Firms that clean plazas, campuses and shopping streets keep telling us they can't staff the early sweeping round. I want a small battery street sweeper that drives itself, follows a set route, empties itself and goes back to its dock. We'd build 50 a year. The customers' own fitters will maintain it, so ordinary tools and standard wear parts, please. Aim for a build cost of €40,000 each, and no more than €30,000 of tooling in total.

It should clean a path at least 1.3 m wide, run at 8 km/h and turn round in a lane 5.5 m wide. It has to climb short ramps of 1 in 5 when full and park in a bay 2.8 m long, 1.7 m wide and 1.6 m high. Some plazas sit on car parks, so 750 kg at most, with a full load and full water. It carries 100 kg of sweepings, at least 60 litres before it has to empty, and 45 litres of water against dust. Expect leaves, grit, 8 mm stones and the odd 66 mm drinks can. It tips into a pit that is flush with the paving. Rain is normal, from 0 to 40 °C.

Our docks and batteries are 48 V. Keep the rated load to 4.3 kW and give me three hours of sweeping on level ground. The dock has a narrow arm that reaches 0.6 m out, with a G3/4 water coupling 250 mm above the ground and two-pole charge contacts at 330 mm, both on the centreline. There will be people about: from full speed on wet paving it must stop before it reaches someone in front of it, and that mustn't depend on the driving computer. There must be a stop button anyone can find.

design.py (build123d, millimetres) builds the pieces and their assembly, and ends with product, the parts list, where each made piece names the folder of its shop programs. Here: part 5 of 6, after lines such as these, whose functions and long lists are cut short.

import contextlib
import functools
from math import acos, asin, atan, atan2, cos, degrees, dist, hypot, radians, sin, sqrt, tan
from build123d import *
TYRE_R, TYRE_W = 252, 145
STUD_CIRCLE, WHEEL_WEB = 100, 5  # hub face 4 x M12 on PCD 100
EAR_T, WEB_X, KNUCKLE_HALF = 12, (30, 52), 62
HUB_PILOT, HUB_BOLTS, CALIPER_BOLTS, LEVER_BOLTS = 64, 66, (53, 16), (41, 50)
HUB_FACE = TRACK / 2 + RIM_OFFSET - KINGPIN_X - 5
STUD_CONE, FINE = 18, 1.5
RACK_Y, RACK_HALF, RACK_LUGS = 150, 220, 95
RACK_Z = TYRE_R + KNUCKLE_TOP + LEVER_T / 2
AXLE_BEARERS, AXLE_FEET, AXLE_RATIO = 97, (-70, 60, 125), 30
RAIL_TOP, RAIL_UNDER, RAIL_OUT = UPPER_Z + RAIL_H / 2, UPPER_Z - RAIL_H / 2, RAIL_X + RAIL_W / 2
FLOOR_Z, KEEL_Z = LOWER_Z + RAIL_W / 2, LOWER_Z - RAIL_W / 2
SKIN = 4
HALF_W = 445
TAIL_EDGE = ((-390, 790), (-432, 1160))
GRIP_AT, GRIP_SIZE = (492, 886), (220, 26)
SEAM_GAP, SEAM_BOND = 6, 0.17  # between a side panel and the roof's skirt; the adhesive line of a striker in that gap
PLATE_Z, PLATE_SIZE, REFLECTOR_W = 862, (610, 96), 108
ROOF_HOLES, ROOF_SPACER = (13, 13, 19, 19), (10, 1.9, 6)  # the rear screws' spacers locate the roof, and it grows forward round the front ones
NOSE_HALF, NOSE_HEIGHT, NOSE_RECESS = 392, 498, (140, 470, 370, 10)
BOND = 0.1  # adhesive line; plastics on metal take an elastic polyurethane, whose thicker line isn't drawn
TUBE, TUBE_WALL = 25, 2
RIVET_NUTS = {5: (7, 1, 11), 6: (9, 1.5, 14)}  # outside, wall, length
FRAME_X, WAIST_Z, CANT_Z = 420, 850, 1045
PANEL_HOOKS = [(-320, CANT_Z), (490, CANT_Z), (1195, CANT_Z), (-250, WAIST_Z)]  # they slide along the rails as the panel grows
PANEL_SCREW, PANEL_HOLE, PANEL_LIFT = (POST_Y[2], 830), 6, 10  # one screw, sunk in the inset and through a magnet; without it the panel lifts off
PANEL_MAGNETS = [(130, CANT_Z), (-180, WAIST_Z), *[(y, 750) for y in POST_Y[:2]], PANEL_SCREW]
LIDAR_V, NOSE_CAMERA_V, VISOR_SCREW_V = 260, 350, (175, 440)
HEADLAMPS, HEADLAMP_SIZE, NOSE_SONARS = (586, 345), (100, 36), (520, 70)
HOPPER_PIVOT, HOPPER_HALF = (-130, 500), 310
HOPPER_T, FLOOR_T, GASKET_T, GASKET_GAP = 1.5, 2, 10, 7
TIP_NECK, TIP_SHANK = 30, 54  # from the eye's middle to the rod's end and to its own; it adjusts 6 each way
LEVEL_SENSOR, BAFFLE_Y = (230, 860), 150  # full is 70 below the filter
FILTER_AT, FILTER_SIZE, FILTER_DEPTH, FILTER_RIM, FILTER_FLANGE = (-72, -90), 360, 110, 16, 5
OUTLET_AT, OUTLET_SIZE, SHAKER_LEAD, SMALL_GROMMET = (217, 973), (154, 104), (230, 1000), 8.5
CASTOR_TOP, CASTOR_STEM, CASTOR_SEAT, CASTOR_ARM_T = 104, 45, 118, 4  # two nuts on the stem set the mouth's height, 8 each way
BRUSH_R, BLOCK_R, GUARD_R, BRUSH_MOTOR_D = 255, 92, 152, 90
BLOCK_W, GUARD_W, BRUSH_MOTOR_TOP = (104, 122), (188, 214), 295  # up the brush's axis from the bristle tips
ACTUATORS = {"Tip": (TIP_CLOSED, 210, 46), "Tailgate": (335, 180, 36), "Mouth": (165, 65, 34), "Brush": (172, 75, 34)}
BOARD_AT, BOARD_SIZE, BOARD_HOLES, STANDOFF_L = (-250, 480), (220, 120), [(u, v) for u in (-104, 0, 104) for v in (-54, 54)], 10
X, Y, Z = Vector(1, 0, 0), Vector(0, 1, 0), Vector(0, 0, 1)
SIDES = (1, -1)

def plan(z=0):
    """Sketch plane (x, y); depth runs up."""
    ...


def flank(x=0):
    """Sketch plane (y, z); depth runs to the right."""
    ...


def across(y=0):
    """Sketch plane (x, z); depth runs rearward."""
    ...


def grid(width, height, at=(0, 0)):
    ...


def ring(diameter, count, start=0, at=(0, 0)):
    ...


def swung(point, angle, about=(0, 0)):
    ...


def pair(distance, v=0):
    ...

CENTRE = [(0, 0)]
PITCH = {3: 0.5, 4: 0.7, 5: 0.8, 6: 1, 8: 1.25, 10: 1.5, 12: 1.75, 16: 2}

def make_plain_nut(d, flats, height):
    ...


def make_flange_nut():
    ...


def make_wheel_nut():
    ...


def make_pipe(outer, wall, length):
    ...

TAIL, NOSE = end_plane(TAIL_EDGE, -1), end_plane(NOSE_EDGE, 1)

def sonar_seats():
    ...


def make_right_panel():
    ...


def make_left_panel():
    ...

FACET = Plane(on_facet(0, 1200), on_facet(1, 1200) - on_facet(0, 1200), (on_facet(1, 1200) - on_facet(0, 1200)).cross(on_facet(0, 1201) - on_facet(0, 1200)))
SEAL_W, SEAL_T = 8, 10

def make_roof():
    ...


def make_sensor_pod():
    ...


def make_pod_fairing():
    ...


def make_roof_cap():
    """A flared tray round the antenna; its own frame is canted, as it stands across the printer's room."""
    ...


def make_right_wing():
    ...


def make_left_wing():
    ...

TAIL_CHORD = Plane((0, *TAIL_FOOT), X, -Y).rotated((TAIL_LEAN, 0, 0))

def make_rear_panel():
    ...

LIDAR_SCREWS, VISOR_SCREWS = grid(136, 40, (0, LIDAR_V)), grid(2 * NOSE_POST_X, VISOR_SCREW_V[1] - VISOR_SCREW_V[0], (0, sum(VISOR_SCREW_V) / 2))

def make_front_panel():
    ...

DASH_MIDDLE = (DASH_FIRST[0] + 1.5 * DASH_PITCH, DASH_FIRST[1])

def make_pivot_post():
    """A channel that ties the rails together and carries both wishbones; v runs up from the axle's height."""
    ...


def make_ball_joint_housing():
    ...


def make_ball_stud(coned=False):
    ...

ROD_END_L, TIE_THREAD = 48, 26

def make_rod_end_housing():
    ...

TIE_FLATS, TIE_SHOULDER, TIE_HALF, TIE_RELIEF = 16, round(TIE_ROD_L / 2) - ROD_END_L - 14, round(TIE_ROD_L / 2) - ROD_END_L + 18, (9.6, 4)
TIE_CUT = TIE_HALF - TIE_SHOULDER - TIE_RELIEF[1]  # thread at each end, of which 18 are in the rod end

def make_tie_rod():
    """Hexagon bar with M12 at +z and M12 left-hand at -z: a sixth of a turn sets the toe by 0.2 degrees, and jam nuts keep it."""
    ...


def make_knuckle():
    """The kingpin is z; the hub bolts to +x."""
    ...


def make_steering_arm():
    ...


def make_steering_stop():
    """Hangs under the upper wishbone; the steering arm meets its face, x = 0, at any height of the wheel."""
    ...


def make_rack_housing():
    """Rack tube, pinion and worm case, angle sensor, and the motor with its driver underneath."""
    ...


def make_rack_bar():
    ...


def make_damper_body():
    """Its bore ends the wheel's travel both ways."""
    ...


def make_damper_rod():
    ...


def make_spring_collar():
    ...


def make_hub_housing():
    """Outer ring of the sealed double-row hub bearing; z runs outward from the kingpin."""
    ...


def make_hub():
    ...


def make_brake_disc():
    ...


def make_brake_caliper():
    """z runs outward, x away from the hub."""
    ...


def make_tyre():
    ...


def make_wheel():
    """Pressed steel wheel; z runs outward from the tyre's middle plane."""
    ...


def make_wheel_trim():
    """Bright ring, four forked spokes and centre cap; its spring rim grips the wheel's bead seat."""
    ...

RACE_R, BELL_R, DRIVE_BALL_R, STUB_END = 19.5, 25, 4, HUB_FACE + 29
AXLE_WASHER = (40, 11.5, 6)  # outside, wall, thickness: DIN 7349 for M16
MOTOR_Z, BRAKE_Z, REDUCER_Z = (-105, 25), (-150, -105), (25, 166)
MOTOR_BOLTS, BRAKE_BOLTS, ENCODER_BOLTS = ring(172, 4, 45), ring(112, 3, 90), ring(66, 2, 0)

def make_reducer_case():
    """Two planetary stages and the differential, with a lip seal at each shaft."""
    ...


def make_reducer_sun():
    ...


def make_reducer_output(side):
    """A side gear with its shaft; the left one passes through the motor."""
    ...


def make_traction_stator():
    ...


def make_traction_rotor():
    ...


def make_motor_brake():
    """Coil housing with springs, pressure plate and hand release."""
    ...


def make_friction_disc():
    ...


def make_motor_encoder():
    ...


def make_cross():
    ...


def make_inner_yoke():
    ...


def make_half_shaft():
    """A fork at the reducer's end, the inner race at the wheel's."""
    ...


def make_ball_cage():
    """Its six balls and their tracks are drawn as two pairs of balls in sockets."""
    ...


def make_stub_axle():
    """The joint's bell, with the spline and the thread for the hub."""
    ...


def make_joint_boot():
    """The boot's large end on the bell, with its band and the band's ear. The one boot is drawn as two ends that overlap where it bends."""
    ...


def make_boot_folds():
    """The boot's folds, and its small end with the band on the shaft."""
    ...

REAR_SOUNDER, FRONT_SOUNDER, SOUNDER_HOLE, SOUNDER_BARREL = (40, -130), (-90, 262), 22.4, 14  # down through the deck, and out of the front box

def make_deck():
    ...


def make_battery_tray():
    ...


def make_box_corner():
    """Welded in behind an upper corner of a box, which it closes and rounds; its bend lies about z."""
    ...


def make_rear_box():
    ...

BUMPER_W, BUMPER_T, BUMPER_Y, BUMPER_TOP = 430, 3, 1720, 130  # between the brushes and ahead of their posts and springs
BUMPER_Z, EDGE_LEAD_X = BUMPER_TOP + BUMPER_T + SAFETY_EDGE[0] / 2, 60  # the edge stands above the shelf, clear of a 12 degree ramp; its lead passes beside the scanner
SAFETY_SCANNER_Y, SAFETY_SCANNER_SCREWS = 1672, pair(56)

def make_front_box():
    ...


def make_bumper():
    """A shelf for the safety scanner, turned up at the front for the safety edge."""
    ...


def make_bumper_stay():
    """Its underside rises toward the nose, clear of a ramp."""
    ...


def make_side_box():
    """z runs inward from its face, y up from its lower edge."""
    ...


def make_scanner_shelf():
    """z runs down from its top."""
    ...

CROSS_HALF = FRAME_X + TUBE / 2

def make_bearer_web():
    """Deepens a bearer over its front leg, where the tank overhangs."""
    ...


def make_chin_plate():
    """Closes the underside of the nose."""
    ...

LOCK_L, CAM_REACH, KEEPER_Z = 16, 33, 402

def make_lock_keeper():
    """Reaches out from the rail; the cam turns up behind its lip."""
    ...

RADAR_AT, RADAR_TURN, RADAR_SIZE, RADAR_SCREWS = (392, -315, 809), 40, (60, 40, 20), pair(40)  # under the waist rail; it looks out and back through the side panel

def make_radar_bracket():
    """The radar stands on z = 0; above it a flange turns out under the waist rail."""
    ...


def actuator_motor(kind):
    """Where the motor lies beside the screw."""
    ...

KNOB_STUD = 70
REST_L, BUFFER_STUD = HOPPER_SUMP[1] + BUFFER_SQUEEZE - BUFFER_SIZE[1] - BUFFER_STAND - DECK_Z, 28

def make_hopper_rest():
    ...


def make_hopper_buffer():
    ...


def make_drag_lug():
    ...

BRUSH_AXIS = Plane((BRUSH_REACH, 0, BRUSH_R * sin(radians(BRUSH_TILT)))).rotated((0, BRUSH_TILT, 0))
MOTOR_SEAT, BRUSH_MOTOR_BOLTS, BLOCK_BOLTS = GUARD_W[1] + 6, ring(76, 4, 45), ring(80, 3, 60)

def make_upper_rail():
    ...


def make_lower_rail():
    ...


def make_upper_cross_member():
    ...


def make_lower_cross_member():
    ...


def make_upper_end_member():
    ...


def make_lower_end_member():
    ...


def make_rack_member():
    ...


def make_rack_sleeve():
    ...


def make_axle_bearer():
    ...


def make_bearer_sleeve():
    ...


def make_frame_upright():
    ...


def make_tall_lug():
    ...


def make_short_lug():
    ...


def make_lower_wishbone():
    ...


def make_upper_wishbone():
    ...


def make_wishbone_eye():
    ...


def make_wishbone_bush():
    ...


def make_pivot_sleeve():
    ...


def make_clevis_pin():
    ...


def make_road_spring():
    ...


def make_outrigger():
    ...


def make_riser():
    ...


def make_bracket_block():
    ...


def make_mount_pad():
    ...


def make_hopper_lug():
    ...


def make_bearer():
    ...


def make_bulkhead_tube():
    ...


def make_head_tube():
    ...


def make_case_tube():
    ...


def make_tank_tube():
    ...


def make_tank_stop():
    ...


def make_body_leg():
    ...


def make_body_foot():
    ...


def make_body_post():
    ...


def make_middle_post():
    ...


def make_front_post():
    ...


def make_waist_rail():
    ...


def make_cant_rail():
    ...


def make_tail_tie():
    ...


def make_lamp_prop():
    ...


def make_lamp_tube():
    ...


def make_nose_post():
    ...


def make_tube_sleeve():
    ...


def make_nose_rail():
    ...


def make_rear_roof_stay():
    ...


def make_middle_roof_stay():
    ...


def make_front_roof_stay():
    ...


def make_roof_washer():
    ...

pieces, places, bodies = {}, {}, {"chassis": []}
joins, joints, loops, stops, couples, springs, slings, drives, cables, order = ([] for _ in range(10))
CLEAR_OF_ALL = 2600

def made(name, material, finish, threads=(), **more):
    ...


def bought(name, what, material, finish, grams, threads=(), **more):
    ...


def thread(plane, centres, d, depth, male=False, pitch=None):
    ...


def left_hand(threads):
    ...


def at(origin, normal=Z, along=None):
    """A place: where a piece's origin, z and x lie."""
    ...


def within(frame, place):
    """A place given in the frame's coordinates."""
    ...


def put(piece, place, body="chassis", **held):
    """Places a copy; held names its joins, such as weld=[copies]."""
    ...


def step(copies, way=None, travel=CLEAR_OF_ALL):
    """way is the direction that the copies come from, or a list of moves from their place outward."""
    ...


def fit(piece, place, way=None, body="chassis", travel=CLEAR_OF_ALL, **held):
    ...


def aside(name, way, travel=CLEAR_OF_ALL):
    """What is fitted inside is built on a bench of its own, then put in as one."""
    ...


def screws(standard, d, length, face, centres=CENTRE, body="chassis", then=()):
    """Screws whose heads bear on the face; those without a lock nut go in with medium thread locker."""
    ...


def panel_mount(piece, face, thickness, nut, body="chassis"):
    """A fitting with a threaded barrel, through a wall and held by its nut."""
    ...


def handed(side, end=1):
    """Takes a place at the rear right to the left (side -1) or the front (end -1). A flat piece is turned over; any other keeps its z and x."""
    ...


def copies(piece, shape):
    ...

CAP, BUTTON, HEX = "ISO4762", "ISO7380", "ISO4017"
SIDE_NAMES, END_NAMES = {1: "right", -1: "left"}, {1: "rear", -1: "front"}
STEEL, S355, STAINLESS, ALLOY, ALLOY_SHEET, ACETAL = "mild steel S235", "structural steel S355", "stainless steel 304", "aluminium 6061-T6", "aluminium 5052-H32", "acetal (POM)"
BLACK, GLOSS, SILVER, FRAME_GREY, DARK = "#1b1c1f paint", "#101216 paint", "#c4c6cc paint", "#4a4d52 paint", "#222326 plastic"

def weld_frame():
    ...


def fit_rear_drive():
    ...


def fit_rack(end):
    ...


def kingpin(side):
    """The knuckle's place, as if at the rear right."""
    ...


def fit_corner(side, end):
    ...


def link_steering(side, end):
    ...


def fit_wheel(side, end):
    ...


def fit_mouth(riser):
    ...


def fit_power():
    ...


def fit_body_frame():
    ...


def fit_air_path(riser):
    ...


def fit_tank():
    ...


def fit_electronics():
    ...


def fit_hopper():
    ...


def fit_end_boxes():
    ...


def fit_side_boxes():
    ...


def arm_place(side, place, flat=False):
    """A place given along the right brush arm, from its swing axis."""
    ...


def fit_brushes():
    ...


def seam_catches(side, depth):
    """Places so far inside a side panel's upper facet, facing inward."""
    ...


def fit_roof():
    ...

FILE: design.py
def fit_panels(ribs):
    for number, (side, name) in enumerate(SIDE_NAMES.items(), 1):
        tubes = [f"Cant rail-{number}", f"Waist rail-{number}", f"Body post-{number}", f"Middle post-{number}", f"Front post-{number}"]
        with aside(f"{name} panel", [Z * PANEL_LIFT, X * side * CLEAR_OF_ALL]):  # the way to the fuses, the board, the hose and the pump, with or without power
            panel = fit(f"{name.title()} panel", plan())
            step([put("Panel hook", at((side * (FRAME_X - TUBE / 2), y, z + TUBE / 2), Z, Y * -side), glue=panel) for y, z in PANEL_HOOKS], X * -side)
            step([put("Panel magnet", at((side * CROSS_HALF, y, z), X * side), glue=panel, magnet=tube) for (y, z), tube in zip(PANEL_MAGNETS, tubes)], X * -side)
            fit("Roof seal", handed(side)(FACET.offset(-SEAL_T / 2), flat=True), X * -side, glue=panel)
            step([put("Seam striker", place, glue=panel) for place in seam_catches(side, SEAM_BOND + SEAM_GAP / 2)], X * -side)
            inset = fit("Side inset", at((side * (HALF_W + BOND + 1.5), *DASH_MIDDLE), X), X * side, glue=panel)
            fit("Marker lamp", at((side * (HALF_W + BOND), *DASH_MIDDLE), X * side), X * -side, glue=inset)
            fit("Side grip" if side > 0 else "Left grip", at((side * HALF_W, *GRIP_AT), X * side, Y * side), X * side, glue=panel)
            for seat in sonar_seats():
                fit("Ultrasonic sensor", handed(side)(seat), handed(side)(seat).z_dir, glue=panel)
        screws(BUTTON, 5, 20, at((side * HALF_W, *PANEL_SCREW), X * side))
    with aside("rear panel", -Y):
        panel = fit("Rear panel", TAIL_CHORD, None, "tailgate", glue=ribs)
        v = PLATE_Z - TAIL_EDGE[0][1]
        fit("Rear plate", within(TAIL, at((0, v, 2))), TAIL.z_dir, "tailgate", glue=panel)
        step([put("Reflector", within(TAIL, at((u, v, 0))), "tailgate", glue=panel) for u, _ in pair(PLATE_SIZE[0] + REFLECTOR_W + 14)], TAIL.z_dir)
    floor = NOSE.offset(-NOSE_RECESS[3])
    with aside("front panel", NOSE.z_dir):
        panel = fit("Front panel", NOSE)
        fit("Visor", floor.offset(1.5), NOSE.z_dir)
        panel_mount("Camera", within(floor, at((0, NOSE_CAMERA_V, 3))), 3 + SKIN, "Panel nut M22")
        fit("Front lidar", within(floor, at((0, LIDAR_V, -SKIN))), -NOSE.z_dir)
        screws(BUTTON, 5, 16, floor.offset(3), LIDAR_SCREWS)
        step([put("Headlamp", within(floor, at((u, v, 0))), glue=panel) for u, v in pair(*HEADLAMPS)], NOSE.z_dir)
        step([put("Ultrasonic sensor", within(NOSE, at((u, v, BOND))), glue=panel) for u, v in pair(*NOSE_SONARS)], NOSE.z_dir)
    screws(BUTTON, 5, 16, floor.offset(3), VISOR_SCREWS)


def lay_out():
    """The whole machine, in its order of assembly. Each weldment is welded and coated beforehand, but is listed where it goes in."""
    riser = weld_frame()
    fit_rear_drive()
    for end in SIDES:
        fit_rack(end)
        for side in SIDES:
            fit_corner(side, end)
            link_steering(side, end)
    fit_mouth(riser)
    fit_power()
    fit_end_boxes()
    fit_body_frame()
    fit_tank()
    fit_air_path(riser)
    fit_electronics()
    ribs = fit_hopper()
    fit_brushes()
    fit_roof()
    fit_panels(ribs)
    fit_side_boxes()
    for end in SIDES:
        for side in SIDES:
            fit_wheel(side, end)
    lay_cables()
    depth = lambda body: 0 if body == "chassis" else 1 + depth(next(j["on"] for j in tree if j["moves"] == body))
    tree = list(joints)
    joints.sort(key=lambda j: depth(j["on"]))


# ======== Cables and hoses
PLUS, MINUS, PHASE, FEED = (10, "#b3261e rubber"), (10, "black rubber"), (8, "#d9661a rubber"), (8, "black rubber")  # 35, 35, 16 and 2 x 4 mm2
MOTOR, SIGNAL, COAX = (6, "black rubber"), (4, "#55585e rubber"), (4, "black rubber")  # 2 x 1.5 mm2 with signal cores, 4 x 0.35 mm2, RG 174
BRAKE_HOSE, FILL_HOSE, SPRAY_HOSE = (6, "black rubber"), (14, "#2a5db0 rubber"), (8, "#2a5db0 rubber")
BEND = 4  # diameters of radius

# Each run: its kind, its first terminal, and the stations that it then runs to, one axis at a time, or two joined by a comma
RUNS = {
    "battery plus": (PLUS, (60, 455, 310), "y200 x-110 z460 x-30 y245"),
    "battery minus": (MINUS, (-60, 455, 310), "y380 z400 x100 y200 z480 x20 y245"),
    "inverter plus": (PLUS, (0, 245, 470), "y95"),
    "inverter minus": (MINUS, (20, 245, 460), "y95"),
    "traction phase U": (PHASE, (-40, -55, 460), "y-100 x-100 z280 y-190 x-10 y-100"),
    "traction phase V": (PHASE, (-20, -55, 470), "y-90 x-100 z260 y-190 x-20 y-100"),
    "traction phase W": (PHASE, (-50, -55, 480), "y-90 x-110 z250 y-190 x-40 y-100"),
    "charge socket": (FEED, (130, -273, 246), "y-110 x200 z370 x120 y190 z482 x80 y245"),
    "charge contacts": (FEED, (70, 375, 460), "y460 x130 y1040 z270 y1520 z330 x0 y1556"),
    "key switch": (SIGNAL, (70, 245, 460), "y215 x130 z352 y-200 z345,y-240 x-61 y-279"),
    "24 V converter": (FEED, (0, 375, 470), "y475"),
    "12 V converter": (FEED, (-60, 375, 460), "y460 x-120 y630 x-50 y665"),
    "rear steering power": (FEED, (-40, 245, 480), "y210 x-100 z250 x-160 y150 x-125"),
    "front steering power": (FEED, (-80, 375, 470), "y460 x-170 y1010 x-100 z250 x-160 y1070 x-125"),
    "fan power": (FEED, (50, 375, 470), "y450 x130 y820 x220 z880 y786"),
    "24 V supply": (FEED, (-30, 475, 460), "y390 x-90 y450 z740 x-340 z712"),
    "12 V supply": (MOTOR, (-20, 665, 480), "y610 x-70 z730 y530 x-120 z790 y660 x-260 z730 y635"),

    "brake unit power": (MOTOR, (-50, 755, 480), "y810 x-250 y735"),
    "fuse block": (MOTOR, (0, 755, 470), "y816"),
    "brake feed": (SIGNAL, (-80, 95, 460), "y125 z544 y436 z762 y514 x-126 y546 x-186 z720 y574"),
    "motor brake": (SIGNAL, (-178, 574, 742), "y552 z764 x-134 y526 x-74 y442 z538 y186 x-120 z370 y90 z250 y65"),
    "torque off": (SIGNAL, (-170, 574, 724), "y552 x-128 y530 z748 x-68 y448 z532 y118 x-40 z480 y95"),
    "safe speed": (SIGNAL, (-153, 574, 716), "y556 x-122 y592 z738 x-78 z522 x-136 y212 z364 y66 x-157 z258 y39"),
    "motor encoder": (SIGNAL, (-80, 95, 470), "y190 x-130 z370 y60 x-157 z250 y39"),
    "right brush": (MOTOR, (-270, 440, 712), "z768 y590 x-90 y650 z460 y1040 x110 z280 y1430 z356 y1560"),
    "left brush": (MOTOR, (-300, 440, 712), "z790 y610 x-130 z730 x-80 z510 x-130 z460 y1040 z356 x-60 y1530 x-110 y1560"),
    "right lift": (MOTOR, (-210, 520, 712), "z750 y660 x110 y1010 z240 y1440 z344 y1560"),
    "left lift": (MOTOR, (-230, 520, 712), "z750 y670 x100 y1020 z240 y1440 z344 y1530 x-110 y1560"),
    "right tip": (MOTOR, (-270, 520, 712), "z760 y460 x-90 z540 x80 y400 x130 y430"),
    "left tip": (MOTOR, (-290, 520, 712), "z750 y400 x-230 y450 x-80 z540 y400 x-130 y430"),
    "right tailgate": (MOTOR, (-310, 520, 712), "z760 y420 x-90 z700 x270 z460 y-30 x320 y-60"),
    "left tailgate": (MOTOR, (-330, 520, 712), "z770 y430 x-90 z510 x-128 z468 y-30 x-320 y-60"),
    "mouth lift": (MOTOR, (-250, 520, 712), "z790 y470 x-115 z740 y670 x125 y1010 z372 y1140 x55"),
    "pump": (MOTOR, (-236, 440, 712), "z770 y510 x-180 y680 x210 z650 y790 z490 x270 y820"),
    "valve": (SIGNAL, (-216, 440, 712), "z750 y510 x-80 y600 z480 x270 y645"),
    "shaker": (SIGNAL, (-196, 440, 712), "z770 x-90 z710 y430 x280 z470 y-20 x320 y-60"),
    "tank level": (SIGNAL, (-178, 440, 712), "z760 x-80 y1060 x160 z1030 y1210 z1011"),
    "hopper level": (SIGNAL, (-162, 440, 712), "z750 x-90 z690 x-320 z470 y-60"),
    "fan command": (SIGNAL, (-190, 520, 712), "z770 y690 x200 y810 z880 y786"),
    "board bus": (SIGNAL, (-250, 569, 730), "y550 z790 x-170 y520 z712"),
    "inverter bus": (SIGNAL, (-250, 569, 720), "y550 x-120 y520 z770 x-80 y430 z550 y110 z480 y95"),
    "rear steering bus": (SIGNAL, (-70, 95, 470), "y220 x-100 z270 x-140 y170 x-125"),
    "battery bus": (SIGNAL, (-70, 95, 480), "y200 x-120 z310 y455"),
    "brake unit bus": (SIGNAL, (-60, 95, 470), "y230 x-270 y545"),
    "front steering bus": (SIGNAL, (-260, 735, 480), "y820 x-120 y1020 z240 x-170 y1060 x-125"),
    "computer": (MOTOR, (-290, 635, 730), "y670"),
    "router": (SIGNAL, (-240, 670, 720), "y650 x-180 y695"),
    "safety relay": (SIGNAL, (-250, 635, 730), "y650 x-180 y630"),
    "stop button": (SIGNAL, (-160, 630, 730), "y670 x-60 z715 y420 x370 z1140 x430 y-371 x6 z1200 y-387,z1248"),
    "left stop button": (SIGNAL, (-178, 630, 744), "y642 z760 y702 x-88 y876 x-356 y1364 z1176 y1392 z1222"),
    "right stop button": (SIGNAL, (-356, 1408, 1222), "z1164 x356 z1222"),
    "safety edge": (SIGNAL, (-160, 630, 740), f"y680 x90 y1050 x120 y1020 z270 y1470 x{EDGE_LEAD_X} z{BUMPER_Z} y{BUMPER_Y}"),
    "safety scanner": (SIGNAL, (-165, 630, 740), f"y685 x95 y1050 x125 y1025 z275 y1462 x46 z112 y1668 x0 z{BUMPER_TOP}"),
    "field select": (SIGNAL, (-170, 630, 744), f"y690 x82 y1056 x130 y1030 z269 y1456 x52 z112 y1676 x0 z{BUMPER_TOP}"),
    "right guard edge": (SIGNAL, (-155, 630, 735), "y675 x105 y1030 z285 y1480 z350 x118 y1560"),
    "left guard edge": (SIGNAL, (-150, 630, 735), "y670 x-85 y1015 x-118 z362 y1480 z350 y1560"),
    "tail field": (SIGNAL, (-160, 574, 735), "y555 x-125 y605 x-85 z515 x-125 z466 y195 z364 y-270 x0,z360 y-338 z405"),
    "first contactor": (SIGNAL, (-170, 630, 730), "y680 x-50 y430 z480 y375"),
    "second contactor": (SIGNAL, (-178, 630, 734), "y692 x-42 y424 z480 y375"),
    "brake demand": (SIGNAL, (-186, 630, 742), "y698 x-72 z600 y770 x-280 z484 y735"),
    "right flank radar": (SIGNAL, (-154, 630, 744), "y664 x-54 z722 y426 x396 z826 y-250 x368 y-295,z809 x392,y-315"),
    "left flank radar": (SIGNAL, (-153, 574, 742), "y548 y536,x-130 x-84 z642 y426 x-398 y360 z826 y-250 x-368 y-295,z809 x-392,y-315"),
    "rear sounder": (SIGNAL, (-270, 569, 718), "y548 z780 x-140 y508 z756 x-62 y454 z534 y110 x40 y-70 z490 y-130 z459"),
    "front sounder": (SIGNAL, (-270, 635, 718), "y654 z780 x-140 y684 z764 x-78 y1024 x100 z262 y1440 x-90 y1542"),
    "case fan": (SIGNAL, (-335, 635, 720), "y654 x-374 y800 x-310 z752 y822"),
    "rear camera": (COAX, (-240, 670, 740), "y650 x-170 z770 y590 x-80 z810 x-390 y420 z1140 x-430 y-371 x-6 z1203 y-402"),
    "front camera": (COAX, (-240, 780, 740), "y810 x-120 y690 x-90 y1060 z1000 y1430 z960 x0 z994 y1448"),
    "right camera": (COAX, (-240, 780, 730), "y810 x-120 y690 x-90 y1060 x240 z1170 y1180 x336 y1400 z1208 x515 z1234 x545 z1214"),
    "left camera": (COAX, (-250, 780, 720), "y810 z750 x-120 y690 x-90 y884 x-336 y1340 z1170 y1400 z1208 x-515 z1234 x-545 z1214"),
    "front lidar": (SIGNAL, (-260, 780, 720), "y800 z750 x-130 y680 x90 y1050 z1000 y1380 z900 x0 y1404"),
    "rear scanner": (SIGNAL, (-240, 780, 720), "y810 x-120 y600 z750 x-90 z510 x-130 z460 y200 z360 y-270 x0 y-334 z405"),
    "position antenna": (COAX, (-270, 670, 740), "y650 z710 x-120 y500 z750 x-90 z810 y420 z1340 x4 y72 z1364"),
    "radio antenna": (COAX, (-160, 695, 720), "y650 x-130 y600 z770 x-80 z820 y420 z1310 y72 z1340 x-6 z1364"),
    "rear light strip": (SIGNAL, (-24, 816, 478), "y790 x-110 y210 z360 x-140 y-280 z313 x0 y-295"),
    "sonar link": (SIGNAL, (-254, 1490, 717), "y1370 x254 y1490"),
    "right light strip": (SIGNAL, (24, 816, 460), "y796 x85 y1030 x110 z260 x220 y800 z296 x430 y615 x450"),
    "left light strip": (SIGNAL, (-14, 816, 460), "y798 z490 x-120 y1030 z370 x-220 z400 y615 x-430 z296 x-450"),
    "left tail light": (SIGNAL, (-280, 569, 730), "y552 z786 x-146 y512 z768 x-72 z830 y424 x-398 z1126 x-430 y-360 x-120 y-408"),
    "right tail light": (SIGNAL, (-116, -408, 1126), "y-360 x118 y-408"),
    "left headlamp": (SIGNAL, (-280, 635, 730), "y658 z784 x-134 y676 z770 x-72 z840 y860 x-396 z990 y1450 x-296 y1467"),
    "right headlamp": (SIGNAL, (-290, 1467, 990), "y1405 x293 y1467"),
    "nose sonars": (SIGNAL, (-300, 635, 730), "y652 z778 x-146 y692 z760 x-66 y892 x-370 y1420 z717 y1466 x-266 y1490"),
    "left panel socket": (SIGNAL, (-310, 635, 730), "y656 z772 x-152 y668 z764 x-84 z834 y850 x-390 z985 y816 x-420 z938"),
    "right panel socket": (SIGNAL, (-320, 635, 730), "y660 z766 x-128 y686 x-60 y842 x390 z985 y816 x420 z938"),
    "left panel loop": (SIGNAL, (-420, 812, 884), "z720 y900 z1005 x-437 z1071"),
    "right panel loop": (SIGNAL, (420, 812, 884), "z720 y900 z1005 x437 z1071"),
    "left side sonar": (SIGNAL, (-438, 840, 1071), "z1015 y640 z760 y554 z700 z660,x-426 x-370 z620 x-402,z609"),
    "right side sonar": (SIGNAL, (438, 840, 1071), "z1015 y640 z760 y554 z700 z660,x426 x370 z620 x402,z609"),
    "left forward sonar": (SIGNAL, (-402, 566, 609), "x-360,z620 y1129 x-395,z610 x-415,z602"),
    "right forward sonar": (SIGNAL, (402, 566, 609), "x360,z620 y1129 x395,z610 x415,z602"),
    "rear right brake": (BRAKE_HOSE, (-280, 545, 460), "y-20 x-330 y-80 x-110 z300 x200 z230 x230"),
    "rear left brake": (BRAKE_HOSE, (-280, 545, 470), "y-90 x-120 z230 y-140 x-200 y-80 x-230"),
    "front right brake": (BRAKE_HOSE, (-250, 735, 460), "y1070 x-100 y1020 z358 x-50 y1310 x200 z230 x230"),
    "front left brake": (BRAKE_HOSE, (-250, 735, 470), "y1070 x-110 y1020 z230 x-200 y1310 x-230"),
    "filling": (FILL_HOSE, (0, 1537, 250), "y1200 x110 y1020 z1070 y1214 x-150 z1019"),
    "suction": (FILL_HOSE, (150, 1214, 651), "z550 x270 z660 y1040 z500 y980"),
    "pressure": (SPRAY_HOSE, (233, 960, 480), "x170 y750 x260 y715"),
    "right nozzle": (SPRAY_HOSE, (260, 715, 460), "y810 x320 y1090 x120 y1030 z280 y1400 x102,z350 y1560"),
    "left nozzle": (SPRAY_HOSE, (260, 645, 480), "y610 x120 y1010 z235 y1400 x-102 z350 y1560"),
}


def run(start, stations, d, body="chassis"):
    """The points of a cable on one body, with its corners rounded. Its ties, every 200 mm, and its plugs aren't drawn."""
    corners = [Vector(start)]
    for station in stations.split():
        moved = {word[0]: float(word[1:]) for word in station.split(",")}
        corners.append(Vector(*(moved.get(axis, value) for axis, value in zip("xyz", corners[-1]))))
    legs = [end - start for start, end in zip(corners, corners[1:])]
    room = [leg.length - 1 if k in (0, len(legs) - 1) else leg.length / 2 - 0.5 for k, leg in enumerate(legs)]
    ways = [leg.normalized() for leg in legs]
    points = [[body, corners[0], ways[0]]]
    for k, corner in enumerate(corners[1:-1]):
        radius = min(BEND * d, room[k], room[k + 1])
        points += [[body, corner - ways[k] * radius, ways[k]], [body, corner + ways[k + 1] * radius, ways[k + 1]]]
    return points + [[body, corners[-1], ways[-1]]]


def gland(body, place):
    return [body, place.origin, place.z_dir]


def actuator_gland(kind, name, number=0):
    return gland(f"{name} case", Plane(places[f"{kind} actuator case"][number] * Location((*actuator_motor(kind), 22))))


def loose_ends():
    """What hangs in a loop between the chassis and a moving unit."""
    ends = {}
    y, z = HOPPER_PIVOT  # the hopper's cables cross on its pivot axis
    for number, (side, name) in enumerate(SIDE_NAMES.items()):
        ends[f"{name} brush"] = [gland(f"{name} head", arm_place(side, within(BRUSH_AXIS, at((-19, 41, 260), Vector(19, -41, 0).normalized()))))]
        on_head = lambda point, way: gland(f"{name} head", arm_place(side, within(BRUSH_AXIS, at(point, Vector(way).normalized()))))
        nozzle = Plane(places["Spray nozzle"][number]).offset(-18)
        ends[f"{name} nozzle"] = [on_head((-90, 120, 275), (1, 0, 0)), on_head((30, 88, 270), (3, -1, -1)), gland(f"{name} head", nozzle)]
        ends[f"{name} guard edge"] = [on_head((*swung((GUARD_R + 6, 0), 130), GUARD_W[0] + 10), (0, 0, -1))]
        ends[f"{name} lift"] = [actuator_gland("Brush", f"{name} lift", number)]
        tip = actuator_gland("Tip", f"{name} tip", number)
        ends[f"{name} tip"] = [[tip[0], tip[1] + Vector(side * -30, 40, -6), X * side], tip]
        ends[f"{name} tailgate"] = [*run((side * 280, y, z), f"x{side * 245} z714 y170,z665 x{side * 335} z840", MOTOR[0], "hopper"), actuator_gland("Tailgate", f"{name} tailgate", number)]
        for end, axle in END_NAMES.items():
            local = lambda place: gland(f"{axle} {name} knuckle", handed(side, end)(within(kingpin(side), place)))
            ends[f"{axle} {name} brake"] = [gland("chassis", handed(side, end)(at((292, -108, 258), Vector(0, -1, 4).normalized()))),
                                            local(at((0, -100, 28), Vector(0, 1, -4).normalized())), local(at((WEB_X[0], -92, 0), X))]
    ends["hopper level"] = run((-280, y, z + 10), f"x-255 z715 y{LEVEL_SENSOR[0]},z656 x-350 z{LEVEL_SENSOR[1]} x{HOPPER_T - HOPPER_HALF - 22}", SIGNAL[0], "hopper")
    ends["shaker"] = run((280, y, z + 10), f"x255 z715 y{SHAKER_LEAD[0]},z656 x340 z{SHAKER_LEAD[1]} x200 y0 z1066 x{FILTER_AT[0]} y{FILTER_AT[1] + 32}", SIGNAL[0], "hopper")
    return ends


def lay_cables():
    ends = loose_ends()
    cables.extend({"d": d, "finish": finish, "through": run(start, stations, d) + ends.get(name, [])} for name, ((d, finish), start, stations) in RUNS.items())


# ======== The pieces
RACK_UNIT = "electric steering rack actuator 48 V 250 W with 18:1 worm, absolute angle sensor and CAN driver"
HUB_UNIT = "sealed double-row wheel hub bearing unit, 4 x 100"
PIVOT_UNIT = "bonded rubber pivot bush 12 x 24 x 46, inner sleeve 50"
REDUCER_UNIT = "coaxial planetary reducer 30:1 with differential"
TRACTION_UNIT = "hollow-shaft permanent-magnet motor 48 V 2 kW 3000 rpm"
SHAFT_UNIT = "half shaft with an inner universal joint on a slip yoke and a sealed Rzeppa constant-velocity outer joint, 300 N m"
CASTOR_UNIT = "swivel castor 80 with polyurethane tyre, sealed ball bearings in wheel and head, stem M12 x 45, 100 kg"
FAN_UNIT = "brushless fan motor 48 V 1300 W 5000 rpm with driver"
BRUSH_UNIT = "sealed DC gear motor 24 V 150 W 25:1 with Hall sensor"
ACTUATOR_UNITS = {kind: f"self-locking linear actuator 24 V {'70 W 3000' if kind == 'Tip' else '30 W 750'} N, stroke {stroke}, with end switches, Hall sensor and hand crank socket"
                  for kind, (_, stroke, _) in ACTUATORS.items()}


def barrel(d, length, pitch=1.5):
    return thread(plan(), CENTRE, d, -length, True, pitch)


def foot_threads(feet):
    return thread(across(FLOOR_Z - TYRE_R), [(side * AXLE_BEARERS, z) for z in feet for side in SIDES], 10, -20)


# Chassis frame: MIG welded, then powder coated
made("Upper rail", STEEL, BLACK)
made("Lower rail", STEEL, BLACK)
made("Upper cross member", STEEL, BLACK)
made("Lower cross member", STEEL, BLACK)
made("Upper end member", STEEL, BLACK)
made("Lower end member", STEEL, BLACK)
made("Rack member", STEEL, BLACK)
made("Rack sleeve", STEEL, BLACK)
made("Axle bearer", STEEL, BLACK)
made("Bearer sleeve", STEEL, BLACK)
made("Frame upright", STEEL, BLACK)
made("Pivot post", STEEL, BLACK)
made("Tall lug", STEEL, BLACK)
made("Short lug", STEEL, BLACK)
made("Deck", STEEL, BLACK)

# Suspension and steering
made("Lower wishbone", S355, BLACK)
made("Upper wishbone", S355, BLACK)
made("Wishbone eye", S355, BLACK)
bought("Wishbone bush", PIVOT_UNIT, "rubber", "black rubber", 14)
bought("Pivot sleeve", PIVOT_UNIT, "steel", "zinc steel", 32)
made("Clevis pin", "steel C45", "zinc steel")
made("Knuckle", "aluminium 7075-T6", "black anodised aluminium")
made("Steering arm", S355, BLACK)
made("Steering stop", S355, BLACK)
made("Tie rod", "steel C45", "zinc steel", thread(plan(TIE_HALF), CENTRE, 12, -TIE_CUT, True) + left_hand(thread(plan(-TIE_HALF), CENTRE, 12, TIE_CUT, True)))
made("Road spring", "spring steel", BLACK)
bought("Ball joint housing", "sealed bolt-on ball joint M12", "steel", "blackened steel", 190)
bought("Ball joint stud", "sealed bolt-on ball joint M12", "steel", "steel", 80, thread(plan(52), CENTRE, 12, -20, True, FINE))
bought("Rod end housing", "sealed tie rod end M12 with cone-seat stud", "steel", "blackened steel", 140, thread(flank(ROD_END_L), [(0, -3)], 12, -TIE_THREAD))
bought("Rod end stud", "sealed tie rod end M12 with cone-seat stud", "steel", "steel", 80, thread(plan(52), CENTRE, 12, -20, True, FINE))
bought("Inner rod end housing", "sealed tie rod end M12 left-hand with cone-seat stud", "steel", "blackened steel", 140, left_hand(thread(flank(ROD_END_L), [(0, -3)], 12, -TIE_THREAD)))
bought("Inner rod end stud", "sealed tie rod end M12 left-hand with cone-seat stud", "steel", "steel", 80, thread(plan(52), CENTRE, 12, -20, True, FINE))
bought("Inner jam nut", "thin jam nut M12 left-hand, DIN 439", "steel", "zinc steel", 9, left_hand(thread(plan(), CENTRE, 12, 6)))
bought("Flange nut M12", "all-metal flange lock nut M12x1.5, class 10", "steel", "zinc steel", 20, thread(plan(), CENTRE, 12, 13, pitch=FINE))
pieces["Jam nut M12"] = {"bought": "ISO4035 M12"}
bought("Damper body", "coil-over damper with end stops", "steel", "blackened steel", 650, thread(plan(24), CENTRE, 34, 60, True, 1.5))
bought("Damper rod", "coil-over damper with end stops", "steel", "chrome", 380)
bought("Spring collar", "coil-over preload collar M34x1.5", "aluminium", "aluminium", 50, thread(plan(5), CENTRE, 34, -17, pitch=1.5))
bought("Rack housing", RACK_UNIT, "aluminium", "aluminium", 4300, thread(plan(RAIL_UNDER - RACK_Z), [(side * RACK_LUGS, 0) for side in SIDES], 10, -24))
bought("Rack bar", RACK_UNIT, "steel", "chrome", 1900)

# Wheel ends
bought("Hub housing", HUB_UNIT, "steel", "blackened steel", 850, thread(plan(WEB_X[1]), grid(HUB_BOLTS, HUB_BOLTS), 10, 12))
bought("Hub", HUB_UNIT, "steel", "blackened steel", 1300, thread(plan(HUB_FACE + 26), ring(STUD_CIRCLE, 4, 45), 12, -24, True, FINE))
bought("Brake disc", "brake disc 200 x 8", "cast iron", "blackened steel", 1700)
bought("Brake caliper", "hydraulic brake caliper with pads", "aluminium", BLACK, 800, thread(plan(WEB_X[1]), [(CALIPER_BOLTS[0], side * CALIPER_BOLTS[1]) for side in SIDES], 8, 12))
bought("Wheel", "wheel 13 x 4.5J ET35, 4 x 100", "steel", GLOSS, 5200)
bought("Wheel nut", "cone-seat wheel nut M12x1.5", "steel", "zinc steel", 22, thread(plan(-4), CENTRE, 12, 16, pitch=FINE))
bought("Wheel trim", "wheel trim 13 inch", "ABS", "#e6e7ea paint", 330)
bought("Tyre", "tyre 145/60 R13", "rubber", "black rubber", 4700)

# Rear drive
bought("Reducer case", REDUCER_UNIT, "aluminium", "aluminium", 6500, thread(plan(REDUCER_Z[0]), MOTOR_BOLTS, 8, 14) + foot_threads(AXLE_FEET[1:]))
bought("Reducer sun", REDUCER_UNIT, "steel", "steel", 250)
bought("Right output", REDUCER_UNIT, "steel", "steel", 1500)
bought("Left output", REDUCER_UNIT, "steel", "steel", 2500)
bought("Traction stator", TRACTION_UNIT, "aluminium", "dark grey paint", 8500, thread(plan(MOTOR_Z[0]), BRAKE_BOLTS, 6, 14) + foot_threads(AXLE_FEET[:1]))
bought("Traction rotor", TRACTION_UNIT, "steel", "steel", 3900)
bought("Motor brake", "spring-applied brake 16 N m 24 V 25 W with hand release", "steel", "zinc steel", 2900, thread(plan(BRAKE_Z[0]), ENCODER_BOLTS, 4, 12))
bought("Friction disc", "brake friction disc 95", "phenolic laminate", "#6b5a45 plastic", 130)
bought("Motor encoder", "hollow-shaft encoder 5 V 0.5 W with two independent channels", "aluminium", DARK, 120)
bought("Inner yoke", SHAFT_UNIT, "steel", "blackened steel", 380)
bought("Cardan cross", SHAFT_UNIT, "steel", "steel", 70)
bought("Half shaft", SHAFT_UNIT, "steel", "blackened steel", 1050)
bought("Ball cage", SHAFT_UNIT, "steel", "steel", 100)
bought("Stub axle", SHAFT_UNIT, "steel", "blackened steel", 780, thread(plan(STUB_END), CENTRE, 16, -30, True))
bought("Joint boot", SHAFT_UNIT, "rubber CR", "black rubber", 25)
bought("Boot folds", SHAFT_UNIT, "rubber CR", "black rubber", 35)
bought("Axle washer", "hardened washer 17 x 40 x 6, DIN 7349", "steel", "zinc steel", 48)

# Chassis fittings and boxes
made("Outrigger", STEEL, BLACK)
made("Battery tray", STEEL, BLACK)
made("Riser", STAINLESS, "stainless steel")
made("Drag lug", STEEL, BLACK)
made("Bracket block", STEEL, BLACK)
made("Bumper", STEEL, BLACK)
made("Bumper stay", STEEL, BLACK)
made("Mount pad", STEEL, BLACK)
made("Hopper lug", STEEL, BLACK)
made("Hopper rest", STEEL, BLACK)
bought("Hopper buffer", "rubber buffer 30 x 30 with stud M8 x 28, 75 N/mm", "rubber", "black rubber", 45, barrel(8, BUFFER_STUD, PITCH[8]))
pieces["Jam nut M8"] = {"bought": "ISO4035 M8"}
made("Rear box", STEEL, BLACK)
made("Front box", STEEL, BLACK)
made("Box corner", STEEL, BLACK)
made("Side box", STEEL, BLACK)
made("Lock keeper", STEEL, BLACK)
made("Scanner shelf", STEEL, BLACK)

# Body frame
made("Bearer", STEEL, FRAME_GREY)
made("Bulkhead tube", STEEL, FRAME_GREY)
made("Head tube", STEEL, FRAME_GREY)
made("Bearer web", STEEL, FRAME_GREY)
made("Case tube", STEEL, FRAME_GREY)
made("Tank tube", STEEL, FRAME_GREY)
made("Tank stop", STEEL, FRAME_GREY)
made("Body leg", STEEL, FRAME_GREY)
made("Body foot", STEEL, FRAME_GREY)
made("Body post", STEEL, FRAME_GREY)
made("Middle post", STEEL, FRAME_GREY)
made("Radar bracket", STEEL, FRAME_GREY)
made("Front post", STEEL, FRAME_GREY)
made("Waist rail", STEEL, FRAME_GREY)
made("Cant rail", STEEL, FRAME_GREY)
made("Tail tie", STEEL, FRAME_GREY)
made("Lamp prop", STEEL, FRAME_GREY)
made("Lamp tube", STEEL, FRAME_GREY)
made("Nose post", STEEL, FRAME_GREY)
made("Tube sleeve", STEEL, FRAME_GREY)
bought("Rivet nut M5", "flush blind insert nut M5", "steel", "zinc steel", 2, thread(plan(), CENTRE, 5, RIVET_NUTS[5][2]))
bought("Rivet nut M6", "flush blind insert nut M6", "steel", "zinc steel", 4, thread(plan(), CENTRE, 6, RIVET_NUTS[6][2]))
made("Nose rail", STEEL, FRAME_GREY)
made("Rear roof stay", STEEL, FRAME_GREY)
made("Middle roof stay", STEEL, FRAME_GREY)
made("Front roof stay", STEEL, FRAME_GREY)
made("Roof washer", "rubber EPDM", "black rubber")
bought("Roof spacer", "spacer sleeve 10 x 6.2 x 6", "stainless steel", "stainless steel", 1)

# Shell
made("Right panel", "ABS", SILVER)
made("Left panel", "ABS", SILVER)
made("Rear panel", "ABS", SILVER)
made("Front panel", "ABS", SILVER)
made("Chin plate", ALLOY_SHEET, SILVER)
made("Roof", "ABS", GLOSS)
made("Sensor pod", "PA12", GLOSS)
made("Pod fairing", "PA12", GLOSS)
made("Roof cap", "PA12", GLOSS)
made("Right wing", "PA12", GLOSS)
made("Left wing", "PA12", GLOSS)
made("Side grip", "PA12", GLOSS)
made("Left grip", "PA12", GLOSS)
made("Panel hook", STAINLESS, "stainless steel")
made("Side inset", "acrylic", "#121416 plastic")
made("Visor", "acrylic", "#121416 plastic")
made("Tail lamp bar", "acrylic", "#24060b plastic")
made("Rear plate", "ABS", SILVER)
bought("Panel magnet", "neodymium pot magnet 20 on a bonding pad, pull 30 N", "steel", "nickel", 18)
bought("Roof seal", "self-adhesive soft closed-cell foam seal 8 x 10, 50 N a metre at 40%", "foam", "black foam", 18)
made("Seam striker", STEEL, "zinc steel")
bought("Seam magnet", "neodymium disc magnet 25 x 8, pull 35 N across 4 mm", "steel", "nickel", 30)

# Hopper and tailgate: TIG welded
made("Hopper floor", STAINLESS, "stainless steel")
made("Hopper hood", STAINLESS, "stainless steel")
made("Baffle", STAINLESS, "stainless steel")
made("Air channel", STAINLESS, "stainless steel")
made("Hopper runner", STAINLESS, "stainless steel")
made("Hopper eye", STAINLESS, "stainless steel")
made("Hopper bush", ACETAL, "black plastic")
made("Hopper pin", "stainless steel 303", "stainless steel")
made("Hinge knuckle", STAINLESS, "stainless steel")
made("Stud pad", STAINLESS, "stainless steel")
made("Tailgate pin", "phosphor bronze", "bronze")
made("Long stud", STAINLESS, "stainless steel")
made("Short stud", STAINLESS, "stainless steel")
made("Tailgate", STAINLESS, "stainless steel")
made("Tailgate cheek", STAINLESS, "stainless steel")
made("Right rib", STAINLESS, "stainless steel")
made("Left rib", STAINLESS, "stainless steel")
made("Tailgate gasket", "foam", "black foam")
bought("Tip actuator case", ACTUATOR_UNITS["Tip"], "aluminium", "aluminium", 2300)
bought("Tip actuator rod", ACTUATOR_UNITS["Tip"], "steel C45", "chrome", 450, thread(plan(-TIP_NECK), CENTRE, 12, TIP_NECK - TIP_SHANK - 10))
bought("Tip eye", "adjustable rod eye, bore 10, shank M12", "steel C45", "zinc steel", 90, thread(plan(-TIP_SHANK), CENTRE, 12, TIP_SHANK - 14, True))
bought("Tailgate actuator case", ACTUATOR_UNITS["Tailgate"], "aluminium", "aluminium", 950)
bought("Tailgate actuator rod", ACTUATOR_UNITS["Tailgate"], "steel C45", "chrome", 250)

# Mouth, filter and fan
made("Mouth", STAINLESS, "stainless steel")
made("Spigot", STAINLESS, "stainless steel")
made("Funnel", STAINLESS, "stainless steel")
made("Funnel skirt", "rubber EPDM", "black rubber")
made("Mouth lug", STEEL, BLACK)
made("Drag arm", S355, BLACK)
made("Mouth rib", STAINLESS, "stainless steel")
made("Rear skirt", "rubber EPDM", "black rubber")
made("Front flap", "rubber EPDM", "black rubber")
made("Side skirt", "rubber EPDM", "black rubber")
made("Long strip", STAINLESS, "stainless steel")
made("Short strip", STAINLESS, "stainless steel")
made("Throat skirt", "rubber EPDM", "black rubber")
made("Throat end skirt", "rubber EPDM", "black rubber")
made("Throat strip", STAINLESS, "stainless steel")
made("Castor arm", STAINLESS, "stainless steel")
bought("Castor stem", CASTOR_UNIT, "steel", "zinc steel", 120, thread(plan(CASTOR_TOP + CASTOR_STEM), CENTRE, 12, -CASTOR_STEM, True))
bought("Castor fork", CASTOR_UNIT, "steel", BLACK, 220)
bought("Mouth roller", CASTOR_UNIT, "PA6", "black plastic", 160)
made("Bulkhead", ALLOY_SHEET, "aluminium")
made("Filter gasket", "foam", "black foam")
made("Filter lid", ALLOY_SHEET, "aluminium")
made("Filter lid gasket", "foam", "black foam")
made("Inlet gasket", "foam", "black foam")
made("Inlet flange", ALLOY_SHEET, "aluminium")
made("Outlet flange", ALLOY_SHEET, "aluminium")
made("Inlet collar", ALLOY, "aluminium")
made("Filter box", ALLOY_SHEET, "aluminium")
made("Fan inlet plate", ALLOY_SHEET, BLACK)
made("Fan motor plate", ALLOY_SHEET, "aluminium")
made("Fan scroll", ALLOY_SHEET, BLACK)
made("Fan grille", ALLOY_SHEET, BLACK)
made("Exhaust duct", ALLOY_SHEET, BLACK)
made("Exhaust gasket", "foam", "black foam")
made("Fan spacer", ALLOY, BLACK)
bought("Mouth actuator case", ACTUATOR_UNITS["Mouth"], "aluminium", "aluminium", 800)
bought("Mouth actuator rod", ACTUATOR_UNITS["Mouth"], "steel C45", "chrome", 170)
bought("Suction hose", "wire-wound polyurethane suction hose, 100 bore", "TPU", "#b9713c rubber", 850)
bought("Mouth hose", "compressible suction hose of polyurethane-coated fabric on a wire helix, 100 bore", "cloth", "#2a2b2e rubber", 270)
bought("Hose clamp", "worm-drive hose clip 90-110", "stainless steel", "stainless steel", 45)
bought("Filter", "pleated polyester panel filter 360 x 360 x 110, 3.6 m2, with gasketed frame and guard", "PP", "#e4dfcf plastic", 2400, thread(plan(FILTER_FLANGE), pair(56), 4, -8))
bought("Shaker", "sealed filter shaker 24 V 15 W", "aluminium", DARK, 280)
bought("Lid knob", "star knob 32 with stud M6 x 70", "PA6", "black plastic", 24, barrel(6, KNOB_STUD, 1))
bought("Fan stator", FAN_UNIT, "aluminium", "dark grey paint", 3400, thread(plan(), ring(85, 4, 45), 6, -11))
bought("Fan rotor", FAN_UNIT, "steel", "steel", 1500, thread(plan(38), CENTRE, 6, -16))
bought("Impeller", "balanced backward-curved impeller 250", "aluminium", "aluminium", 850)

# Water
made("Water tank", "HDPE", "#e9e8e0 plastic")
made("Tank strap", STAINLESS, "stainless steel")
made("Tank pad", "foam", "black foam")
bought("Tank fitting", "spin-weld hose barb 13", "HDPE", "black plastic", 12)
bought("Tank vent", "spin-weld tank vent with level switch 12 V, 35 below its flange", "HDPE", "black plastic", 40)
bought("Water pump", "diaphragm water pump 24 V 40 W with strainer", "PP", DARK, 1100)
bought("Water valve", "solenoid water valve 24 V 5 W, two outlets", "brass", "brass", 300)
bought("Spray nozzle", "deflector spray nozzle, fan turned 45 degrees outward, bulkhead M16x1.5", "brass", "brass", 40, barrel(16, 18))
bought("Water inlet", "docking water inlet G3/4 with check valve", "brass", "brass", 170, barrel(26.44, 20, 1.814))

# Brushes
made("Brush bracket", STEEL, BLACK)
made("Stop peg", STEEL, BLACK)
made("Quadrant", STEEL, BLACK)
made("Brush post", STEEL, BLACK)
made("Brush head", STEEL, BLACK)
made("Brush link", STEEL, BLACK)
made("Spring lever", STEEL, BLACK)
made("Brush arm", STEEL, BLACK)
made("Arm rib", STEEL, BLACK)
made("Lift stud", STAINLESS, "stainless steel")
made("Swing pin", "stainless steel 303", "stainless steel")
made("Swing bush", ACETAL, "black plastic")
made("Long swing pin", "stainless steel 303", "stainless steel")
made("Brush hub", ALLOY, "aluminium")
made("Brush guard", "aluminium 3003-H14", "#2b2e2e paint")
bought("Brush actuator case", ACTUATOR_UNITS["Brush"] + ", slotted eye", "aluminium", "aluminium", 720)
bought("Brush actuator rod", ACTUATOR_UNITS["Brush"] + ", slotted eye", "steel C45", "chrome", 130)
bought("Swing spring", "zinc-plated extension spring with eyes, wire 3.5, outside 30, free length 110, 4.1 N/mm, initial tension 55 N", "spring steel", "zinc steel", 140)
bought("Breakaway spring", "zinc-plated extension spring with eyes, wire 5, outside 32, free length 220, 9.2 N/mm, initial tension 130 N", "spring steel", "zinc steel", 480)
bought("Brush motor", BRUSH_UNIT, "aluminium", "#2b2e2e paint", 2300, thread(plan(MOTOR_SEAT), BRUSH_MOTOR_BOLTS, 6, 14))
bought("Brush shaft", BRUSH_UNIT, "steel", "steel", 380, thread(plan(BLOCK_W[1] + 1), CENTRE, 8, 20))
bought("Disc brush", "side broom 510 with polypropylene bristles", "PP", "#17191a plastic", 1700)

# Electrics
made("Electronics case", ALLOY_SHEET, "aluminium")
made("Case lid", ALLOY_SHEET, "aluminium")
made("Case gasket", "foam", "black foam")
made("Sweeping controller", "FR4", "green")
pieces["Standoff"] = {"bought": f"STANDOFF M3x{STANDOFF_L}"}
bought("Case fan", "filter fan 80 mm 12 V 3 W, 40 m3/h through its mat, IP54", "PA6", DARK, 170)
bought("Case outlet", "outlet vent 80 mm with mat, IP54", "PA6", DARK, 50)
bought("Deck grommet", "cable grommet 62 x 2.5", "rubber EPDM", "black rubber", 9)
bought("Case grommet", "multi-cable membrane grommet 62 x 2, IP65", "rubber EPDM", "black rubber", 13)
bought("Small grommet", "cable grommet 8.5 x 2", "rubber EPDM", "black rubber", 1)
bought("Washer M6", "mudguard washer 6.4 x 30 x 1.5", "steel", "blackened steel", 8)
bought("Scanner grommet", "cable grommet 14 x 1.5", "rubber EPDM", "black rubber", 1)
bought("Lamp grommet", "cable grommet 12 x 2", "rubber EPDM", "black rubber", 1)
bought("Box grommet", "cable grommet 30 x 1.5", "rubber EPDM", "black rubber", 3)
bought("Battery", "LiFePO4 battery 51.2 V 150 Ah with BMS protection and thermistors", "steel", "#27466e paint", 65000)
bought("Traction inverter", "traction motor controller 48 V 150 A with brake output and two-channel safe torque off", "aluminium", "aluminium", 2000)
bought("Power box", "power distribution box 48 V with 200 A fuse, two contactors in series with mirror contacts, two charge relays with 32 A fuses, and branch fuses", "PC V0", DARK, 2200)
bought("Converter 24 V", "DC-DC converter 48 V to 24 V 30 A", "aluminium", "aluminium", 1400)
bought("Converter 12 V", "DC-DC converter 48 V to 12 V 15 A", "aluminium", "aluminium", 600)
bought("Fuse block", "sealed blade fuse block 12 V with three 1 A fuses", "PA6", DARK, 120)
bought("Brake unit", "electro-hydraulic brake unit 12 V 60 W with reservoir and a stop input that brakes when it is opened", "aluminium", "aluminium", 2200)
bought("Driving computer", "driving computer 12 V 45 W with GNSS and inertial unit", "aluminium", "black anodised aluminium", 1200)
bought("Router", "cellular router 12 V 4 W", "aluminium", "#3a5f8a paint", 180)
bought("Vehicle controller", "vehicle control unit 12 V 5 W, three CAN buses, current-limited outputs", "aluminium", "aluminium", 380)
bought("Safety relay", "configurable two-channel safety relay 12 V 3 W with speed monitor, ten inputs, five relay outputs and field selection", "PC V0", "#e2bd1d plastic", 260)

# Lamps, sensors and fittings
bought("Tail light", "red LED lamp 12 V 2 W", "PC", "#ff3b3b plastic", 45)
bought("Headlamp", "white LED lamp 12 V 5 W", "PC", "#f6f7f2 plastic", 50)
bought("Marker lamp", "white LED marker lamp 12 V 2 W, four segments", "PC", "#f6f7f2 plastic", 130)
bought("Rear light strip", "green LED strip 414 long 12 V 2 W", "PC", "#7dffb0 plastic", 30)
bought("Side light strip", "green LED strip 330 long 12 V 2 W", "PC", "#7dffb0 plastic", 25)
bought("Reflector", "self-adhesive yellow reflector", "acrylic", "#a6a055 plastic", 30)
bought("Ultrasonic sensor", "ultrasonic sensor 12 V 0.3 W", "ABS", "#8d9096 plastic", 18)
bought("Level sensor", "sealed ultrasonic level sensor 5 V 0.1 W with pulse output", "ABS", "#8d9096 plastic", 18)
bought("Camera", "fisheye camera 12 V 1.5 W, barrel M22x1.5", "aluminium", "#3c4046 paint", 45, barrel(22, 22))
bought("Wing camera", "flush-bonded fisheye camera 12 V 1.5 W", "aluminium", "#3c4046 paint", 45)
bought("Stop button", "latching emergency stop switch 22 mm, two NC contacts", "PA6", "#b3202c plastic", 60, barrel(22, 30))
bought("Antenna", "GNSS and cellular antenna, stud M16x1.5", "ASA", "#d9d9d2 plastic", 260, barrel(16, 16))
bought("Rear scanner", "sealed 2D lidar scanner 12 V 2 W with field output, IP67", "PC", "black plastic", 130, thread(plan(), pair(40), 4, 9))
bought("Front lidar", "solid-state lidar 12 V 10 W", "aluminium", "black anodised aluminium", 750, thread(plan(), [(u, v - LIDAR_V) for u, v in LIDAR_SCREWS], 5, -12))
bought("Safety edge", "self-adhesive pressure-sensitive safety bumper switch 40 x 100, foam in a rubber skin", "rubber EPDM", "black rubber", 520)
bought("Guard edge", "self-adhesive miniature safety edge switch, 990 long", "rubber EPDM", "black rubber", 130)
bought("Safety scanner", "outdoor safety laser scanner 12 V 4 W, two switching outputs, field-select inputs, fields to 3 m", "aluminium", "#e2bd1d paint", 670, thread(plan(), SAFETY_SCANNER_SCREWS, 5, 10))
bought("Flank radar", "safety radar sensor 60 GHz 12 V 2 W, two switching outputs, field 130 degrees to 4 m", "PA6", DARK, 120, thread(plan(), RADAR_SCREWS, 4, 9))
bought("Sounder", "warning buzzer 12 V 1 W, 95 dB, IP67, barrel M22x1.5", "PA6", DARK, 45, barrel(22, SOUNDER_BARREL))
bought("Panel plug", "sealed keyed 6-way plug and socket with latch, on a fixing tab", "PA6", DARK, 30)
bought("Cam lock", "key lock, barrel M16x1.5", "zinc", "chrome", 35, barrel(16, LOCK_L))
bought("Lock cam", "key lock, barrel M16x1.5", "steel", "zinc steel", 15)
bought("Key switch", "key switch 48 V 2 A, barrel M16x1.5", "zinc", "chrome", 35, barrel(16, LOCK_L))
bought("Charge socket", "charge socket 58.4 V 50 A with flap, barrel G3/4", "PA6", DARK, 140, barrel(26.44, 22, 1.814))
bought("Charge contacts", "docking charge contacts 58.4 V 50 A, two poles", "PA6", "copper", 320, thread(plan(), pair(120), 5, 11))
bought("Panel nut M16", "panel nut M16x1.5", "brass", "nickel", 5, thread(plan(), CENTRE, 16, 4, pitch=1.5))
bought("Panel nut M22", "panel nut M22x1.5", "PA6", "black plastic", 2, thread(plan(), CENTRE, 22, 5, pitch=1.5))
bought("Back nut", "back nut G3/4", "brass", "brass", 16, thread(plan(), CENTRE, 26.44, 6, pitch=1.814))
pieces["Clip 8"] = {"bought": "DIN6799 8"}
pieces["Clip 12"] = {"bought": "DIN6799 12"}


if __name__ == "__main__":
    lay_out()
    assembly = Compound(children=[
        *copies("Upper rail", make_upper_rail()),  # Upper rail
        *copies("Lower rail", make_lower_rail()),  # Lower rail
        *copies("Upper cross member", make_upper_cross_member()),  # Upper cross member
        *copies("Lower cross member", make_lower_cross_member()),  # Lower cross member
        *copies("Upper end member", make_upper_end_member()),  # Upper end member
        *copies("Lower end member", make_lower_end_member()),  # Lower end member
        *copies("Rack member", make_rack_member()),  # Rack member
        *copies("Rack sleeve", make_rack_sleeve()),  # Rack sleeve
        *copies("Axle bearer", make_axle_bearer()),  # Axle bearer
        *copies("Bearer sleeve", make_bearer_sleeve()),  # Bearer sleeve
        *copies("Frame upright", make_frame_upright()),  # Frame upright
        *copies("Pivot post", make_pivot_post()),  # Pivot post
        *copies("Tall lug", make_tall_lug()),  # Tall lug
        *copies("Short lug", make_short_lug()),  # Short lug
        *copies("Deck", make_deck()),  # Deck
        *copies("Lower wishbone", make_lower_wishbone()),  # Lower wishbone
        *copies("Upper wishbone", make_upper_wishbone()),  # Upper wishbone
        *copies("Wishbone eye", make_wishbone_eye()),  # Wishbone eye
        *copies("Wishbone bush", make_wishbone_bush()),  # Wishbone bush
        *copies("Pivot sleeve", make_pivot_sleeve()),  # Pivot sleeve
        *copies("Clevis pin", make_clevis_pin()),  # Clevis pin
        *copies("Knuckle", make_knuckle()),  # Knuckle

        *copies("Steering arm", make_steering_arm()),  # Steering arm
        *copies("Steering stop", make_steering_stop()),  # Steering stop
        *copies("Tie rod", make_tie_rod()),  # Tie rod
        *copies("Road spring", make_road_spring()),  # Road spring
        *copies("Ball joint housing", make_ball_joint_housing()),  # Ball joint housing
        *copies("Ball joint stud", make_ball_stud()),  # Ball joint stud
        *copies("Rod end housing", make_rod_end_housing()),  # Rod end housing
        *copies("Rod end stud", make_ball_stud(coned=True)),  # Rod end stud
        *copies("Inner rod end housing", make_rod_end_housing()),  # Inner rod end housing
        *copies("Inner rod end stud", make_ball_stud(coned=True)),  # Inner rod end stud
        *copies("Inner jam nut", make_plain_nut(12, 18, 6)),  # Inner jam nut
        *copies("Flange nut M12", make_flange_nut()),  # Flange nut M12
        *copies("Jam nut M12", make_plain_nut(12, 18, 6)),  # Jam nut M12
        *copies("Damper body", make_damper_body()),  # Damper body
        *copies("Damper rod", make_damper_rod()),  # Damper rod
        *copies("Spring collar", make_spring_collar()),  # Spring collar
        *copies("Rack housing", make_rack_housing()),  # Rack housing
        *copies("Rack bar", make_rack_bar()),  # Rack bar
        *copies("Hub housing", make_hub_housing()),  # Hub housing
        *copies("Hub", make_hub()),  # Hub
        *copies("Brake disc", make_brake_disc()),  # Brake disc
        *copies("Brake caliper", make_brake_caliper()),  # Brake caliper
        *copies("Wheel", make_wheel()),  # Wheel
        *copies("Wheel nut", make_wheel_nut()),  # Wheel nut
        *copies("Wheel trim", make_wheel_trim()),  # Wheel trim
        *copies("Tyre", make_tyre()),  # Tyre
        *copies("Reducer case", make_reducer_case()),  # Reducer case
        *copies("Reducer sun", make_reducer_sun()),  # Reducer sun
        *copies("Right output", make_reducer_output(1)),  # Right output
        *copies("Left output", make_reducer_output(-1)),  # Left output
        *copies("Traction stator", make_traction_stator()),  # Traction stator
        *copies("Traction rotor", make_traction_rotor()),  # Traction rotor
        *copies("Motor brake", make_motor_brake()),  # Motor brake
        *copies("Friction disc", make_friction_disc()),  # Friction disc
        *copies("Motor encoder", make_motor_encoder()),  # Motor encoder
        *copies("Inner yoke", make_inner_yoke()),  # Inner yoke
        *copies("Cardan cross", make_cross()),  # Cardan cross
        *copies("Half shaft", make_half_shaft()),  # Half shaft
        *copies("Ball cage", make_ball_cage()),  # Ball cage
        *copies("Stub axle", make_stub_axle()),  # Stub axle
        *copies("Joint boot", make_joint_boot()),  # Joint boot
        *copies("Boot folds", make_boot_folds()),  # Boot folds
        *copies("Axle washer", make_pipe(*AXLE_WASHER)),  # Axle washer
        *copies("Outrigger", make_outrigger()),  # Outrigger
        *copies("Battery tray", make_battery_tray()),  # Battery tray
        *copies("Riser", make_riser()),  # Riser
        *copies("Drag lug", make_drag_lug()),  # Drag lug
        *copies("Bracket block", make_bracket_block()),  # Bracket block
        *copies("Bumper", make_bumper()),  # Bumper
        *copies("Bumper stay", make_bumper_stay()),  # Bumper stay
        *copies("Mount pad", make_mount_pad()),  # Mount pad
        *copies("Hopper lug", make_hopper_lug()),  # Hopper lug
        *copies("Hopper rest", make_hopper_rest()),  # Hopper rest
        *copies("Hopper buffer", make_hopper_buffer()),  # Hopper buffer
        *copies("Jam nut M8", make_plain_nut(8, 13, 4)),  # Jam nut M8
        *copies("Rear box", make_rear_box()),  # Rear box
        *copies("Front box", make_front_box()),  # Front box
        *copies("Box corner", make_box_corner()),  # Box corner
        *copies("Side box", make_side_box()),  # Side box
        *copies("Lock keeper", make_lock_keeper()),  # Lock keeper
        *copies("Scanner shelf", make_scanner_shelf()),  # Scanner shelf
        *copies("Bearer", make_bearer()),  # Bearer
        *copies("Bulkhead tube", make_bulkhead_tube()),  # Bulkhead tube
        *copies("Head tube", make_head_tube()),  # Head tube
        *copies("Bearer web", make_bearer_web()),  # Bearer web
        *copies("Case tube", make_case_tube()),  # Case tube
        *copies("Tank tube", make_tank_tube()),  # Tank tube
        *copies("Tank stop", make_tank_stop()),  # Tank stop
        *copies("Body leg", make_body_leg()),  # Body leg
        *copies("Body foot", make_body_foot()),  # Body foot
        *copies("Body post", make_body_post()),  # Body post
        *copies("Middle post", make_middle_post()),  # Middle post
        *copies("Radar bracket", make_radar_bracket()),  # Radar bracket
        *copies("Front post", make_front_post()),  # Front post
        *copies("Waist rail", make_waist_rail()),  # Waist rail
        *copies("Cant rail", make_cant_rail()),  # Cant rail
        *copies("Tail tie", make_tail_tie()),  # Tail tie
        *copies("Lamp prop", make_lamp_prop()),  # Lamp prop
        *copies("Lamp tube", make_lamp_tube()),  # Lamp tube
        *copies("Nose post", make_nose_post()),  # Nose post
        *copies("Tube sleeve", make_tube_sleeve()),  # Tube sleeve
        *copies("Rivet nut M5", make_pipe(*RIVET_NUTS[5])),  # Rivet nut M5
        *copies("Rivet nut M6", make_pipe(*RIVET_NUTS[6])),  # Rivet nut M6
        *copies("Nose rail", make_nose_rail()),  # Nose rail
        *copies("Rear roof stay", make_rear_roof_stay()),  # Rear roof stay
        *copies("Middle roof stay", make_middle_roof_stay()),  # Middle roof stay
        *copies("Front roof stay", make_front_roof_stay()),  # Front roof stay
        *copies("Roof washer", make_roof_washer()),  # Roof washer
        *copies("Roof spacer", make_pipe(*ROOF_SPACER)),  # Roof spacer
        *copies("Right panel", make_right_panel()),  # Right panel
        *copies("Left panel", make_left_panel()),  # Left panel
        *copies("Rear panel", make_rear_panel()),  # Rear panel
        *copies("Front panel", make_front_panel()),  # Front panel
        *copies("Chin plate", make_chin_plate()),  # Chin plate
        *copies("Roof", make_roof()),  # Roof
        *copies("Sensor pod", make_sensor_pod()),  # Sensor pod
        *copies("Pod fairing", make_pod_fairing()),  # Pod fairing
        *copies("Roof cap", make_roof_cap()),  # Roof cap
        *copies("Right wing", make_right_wing()),  # Right wing
        *copies("Left wing", make_left_wing()),  # Left wing
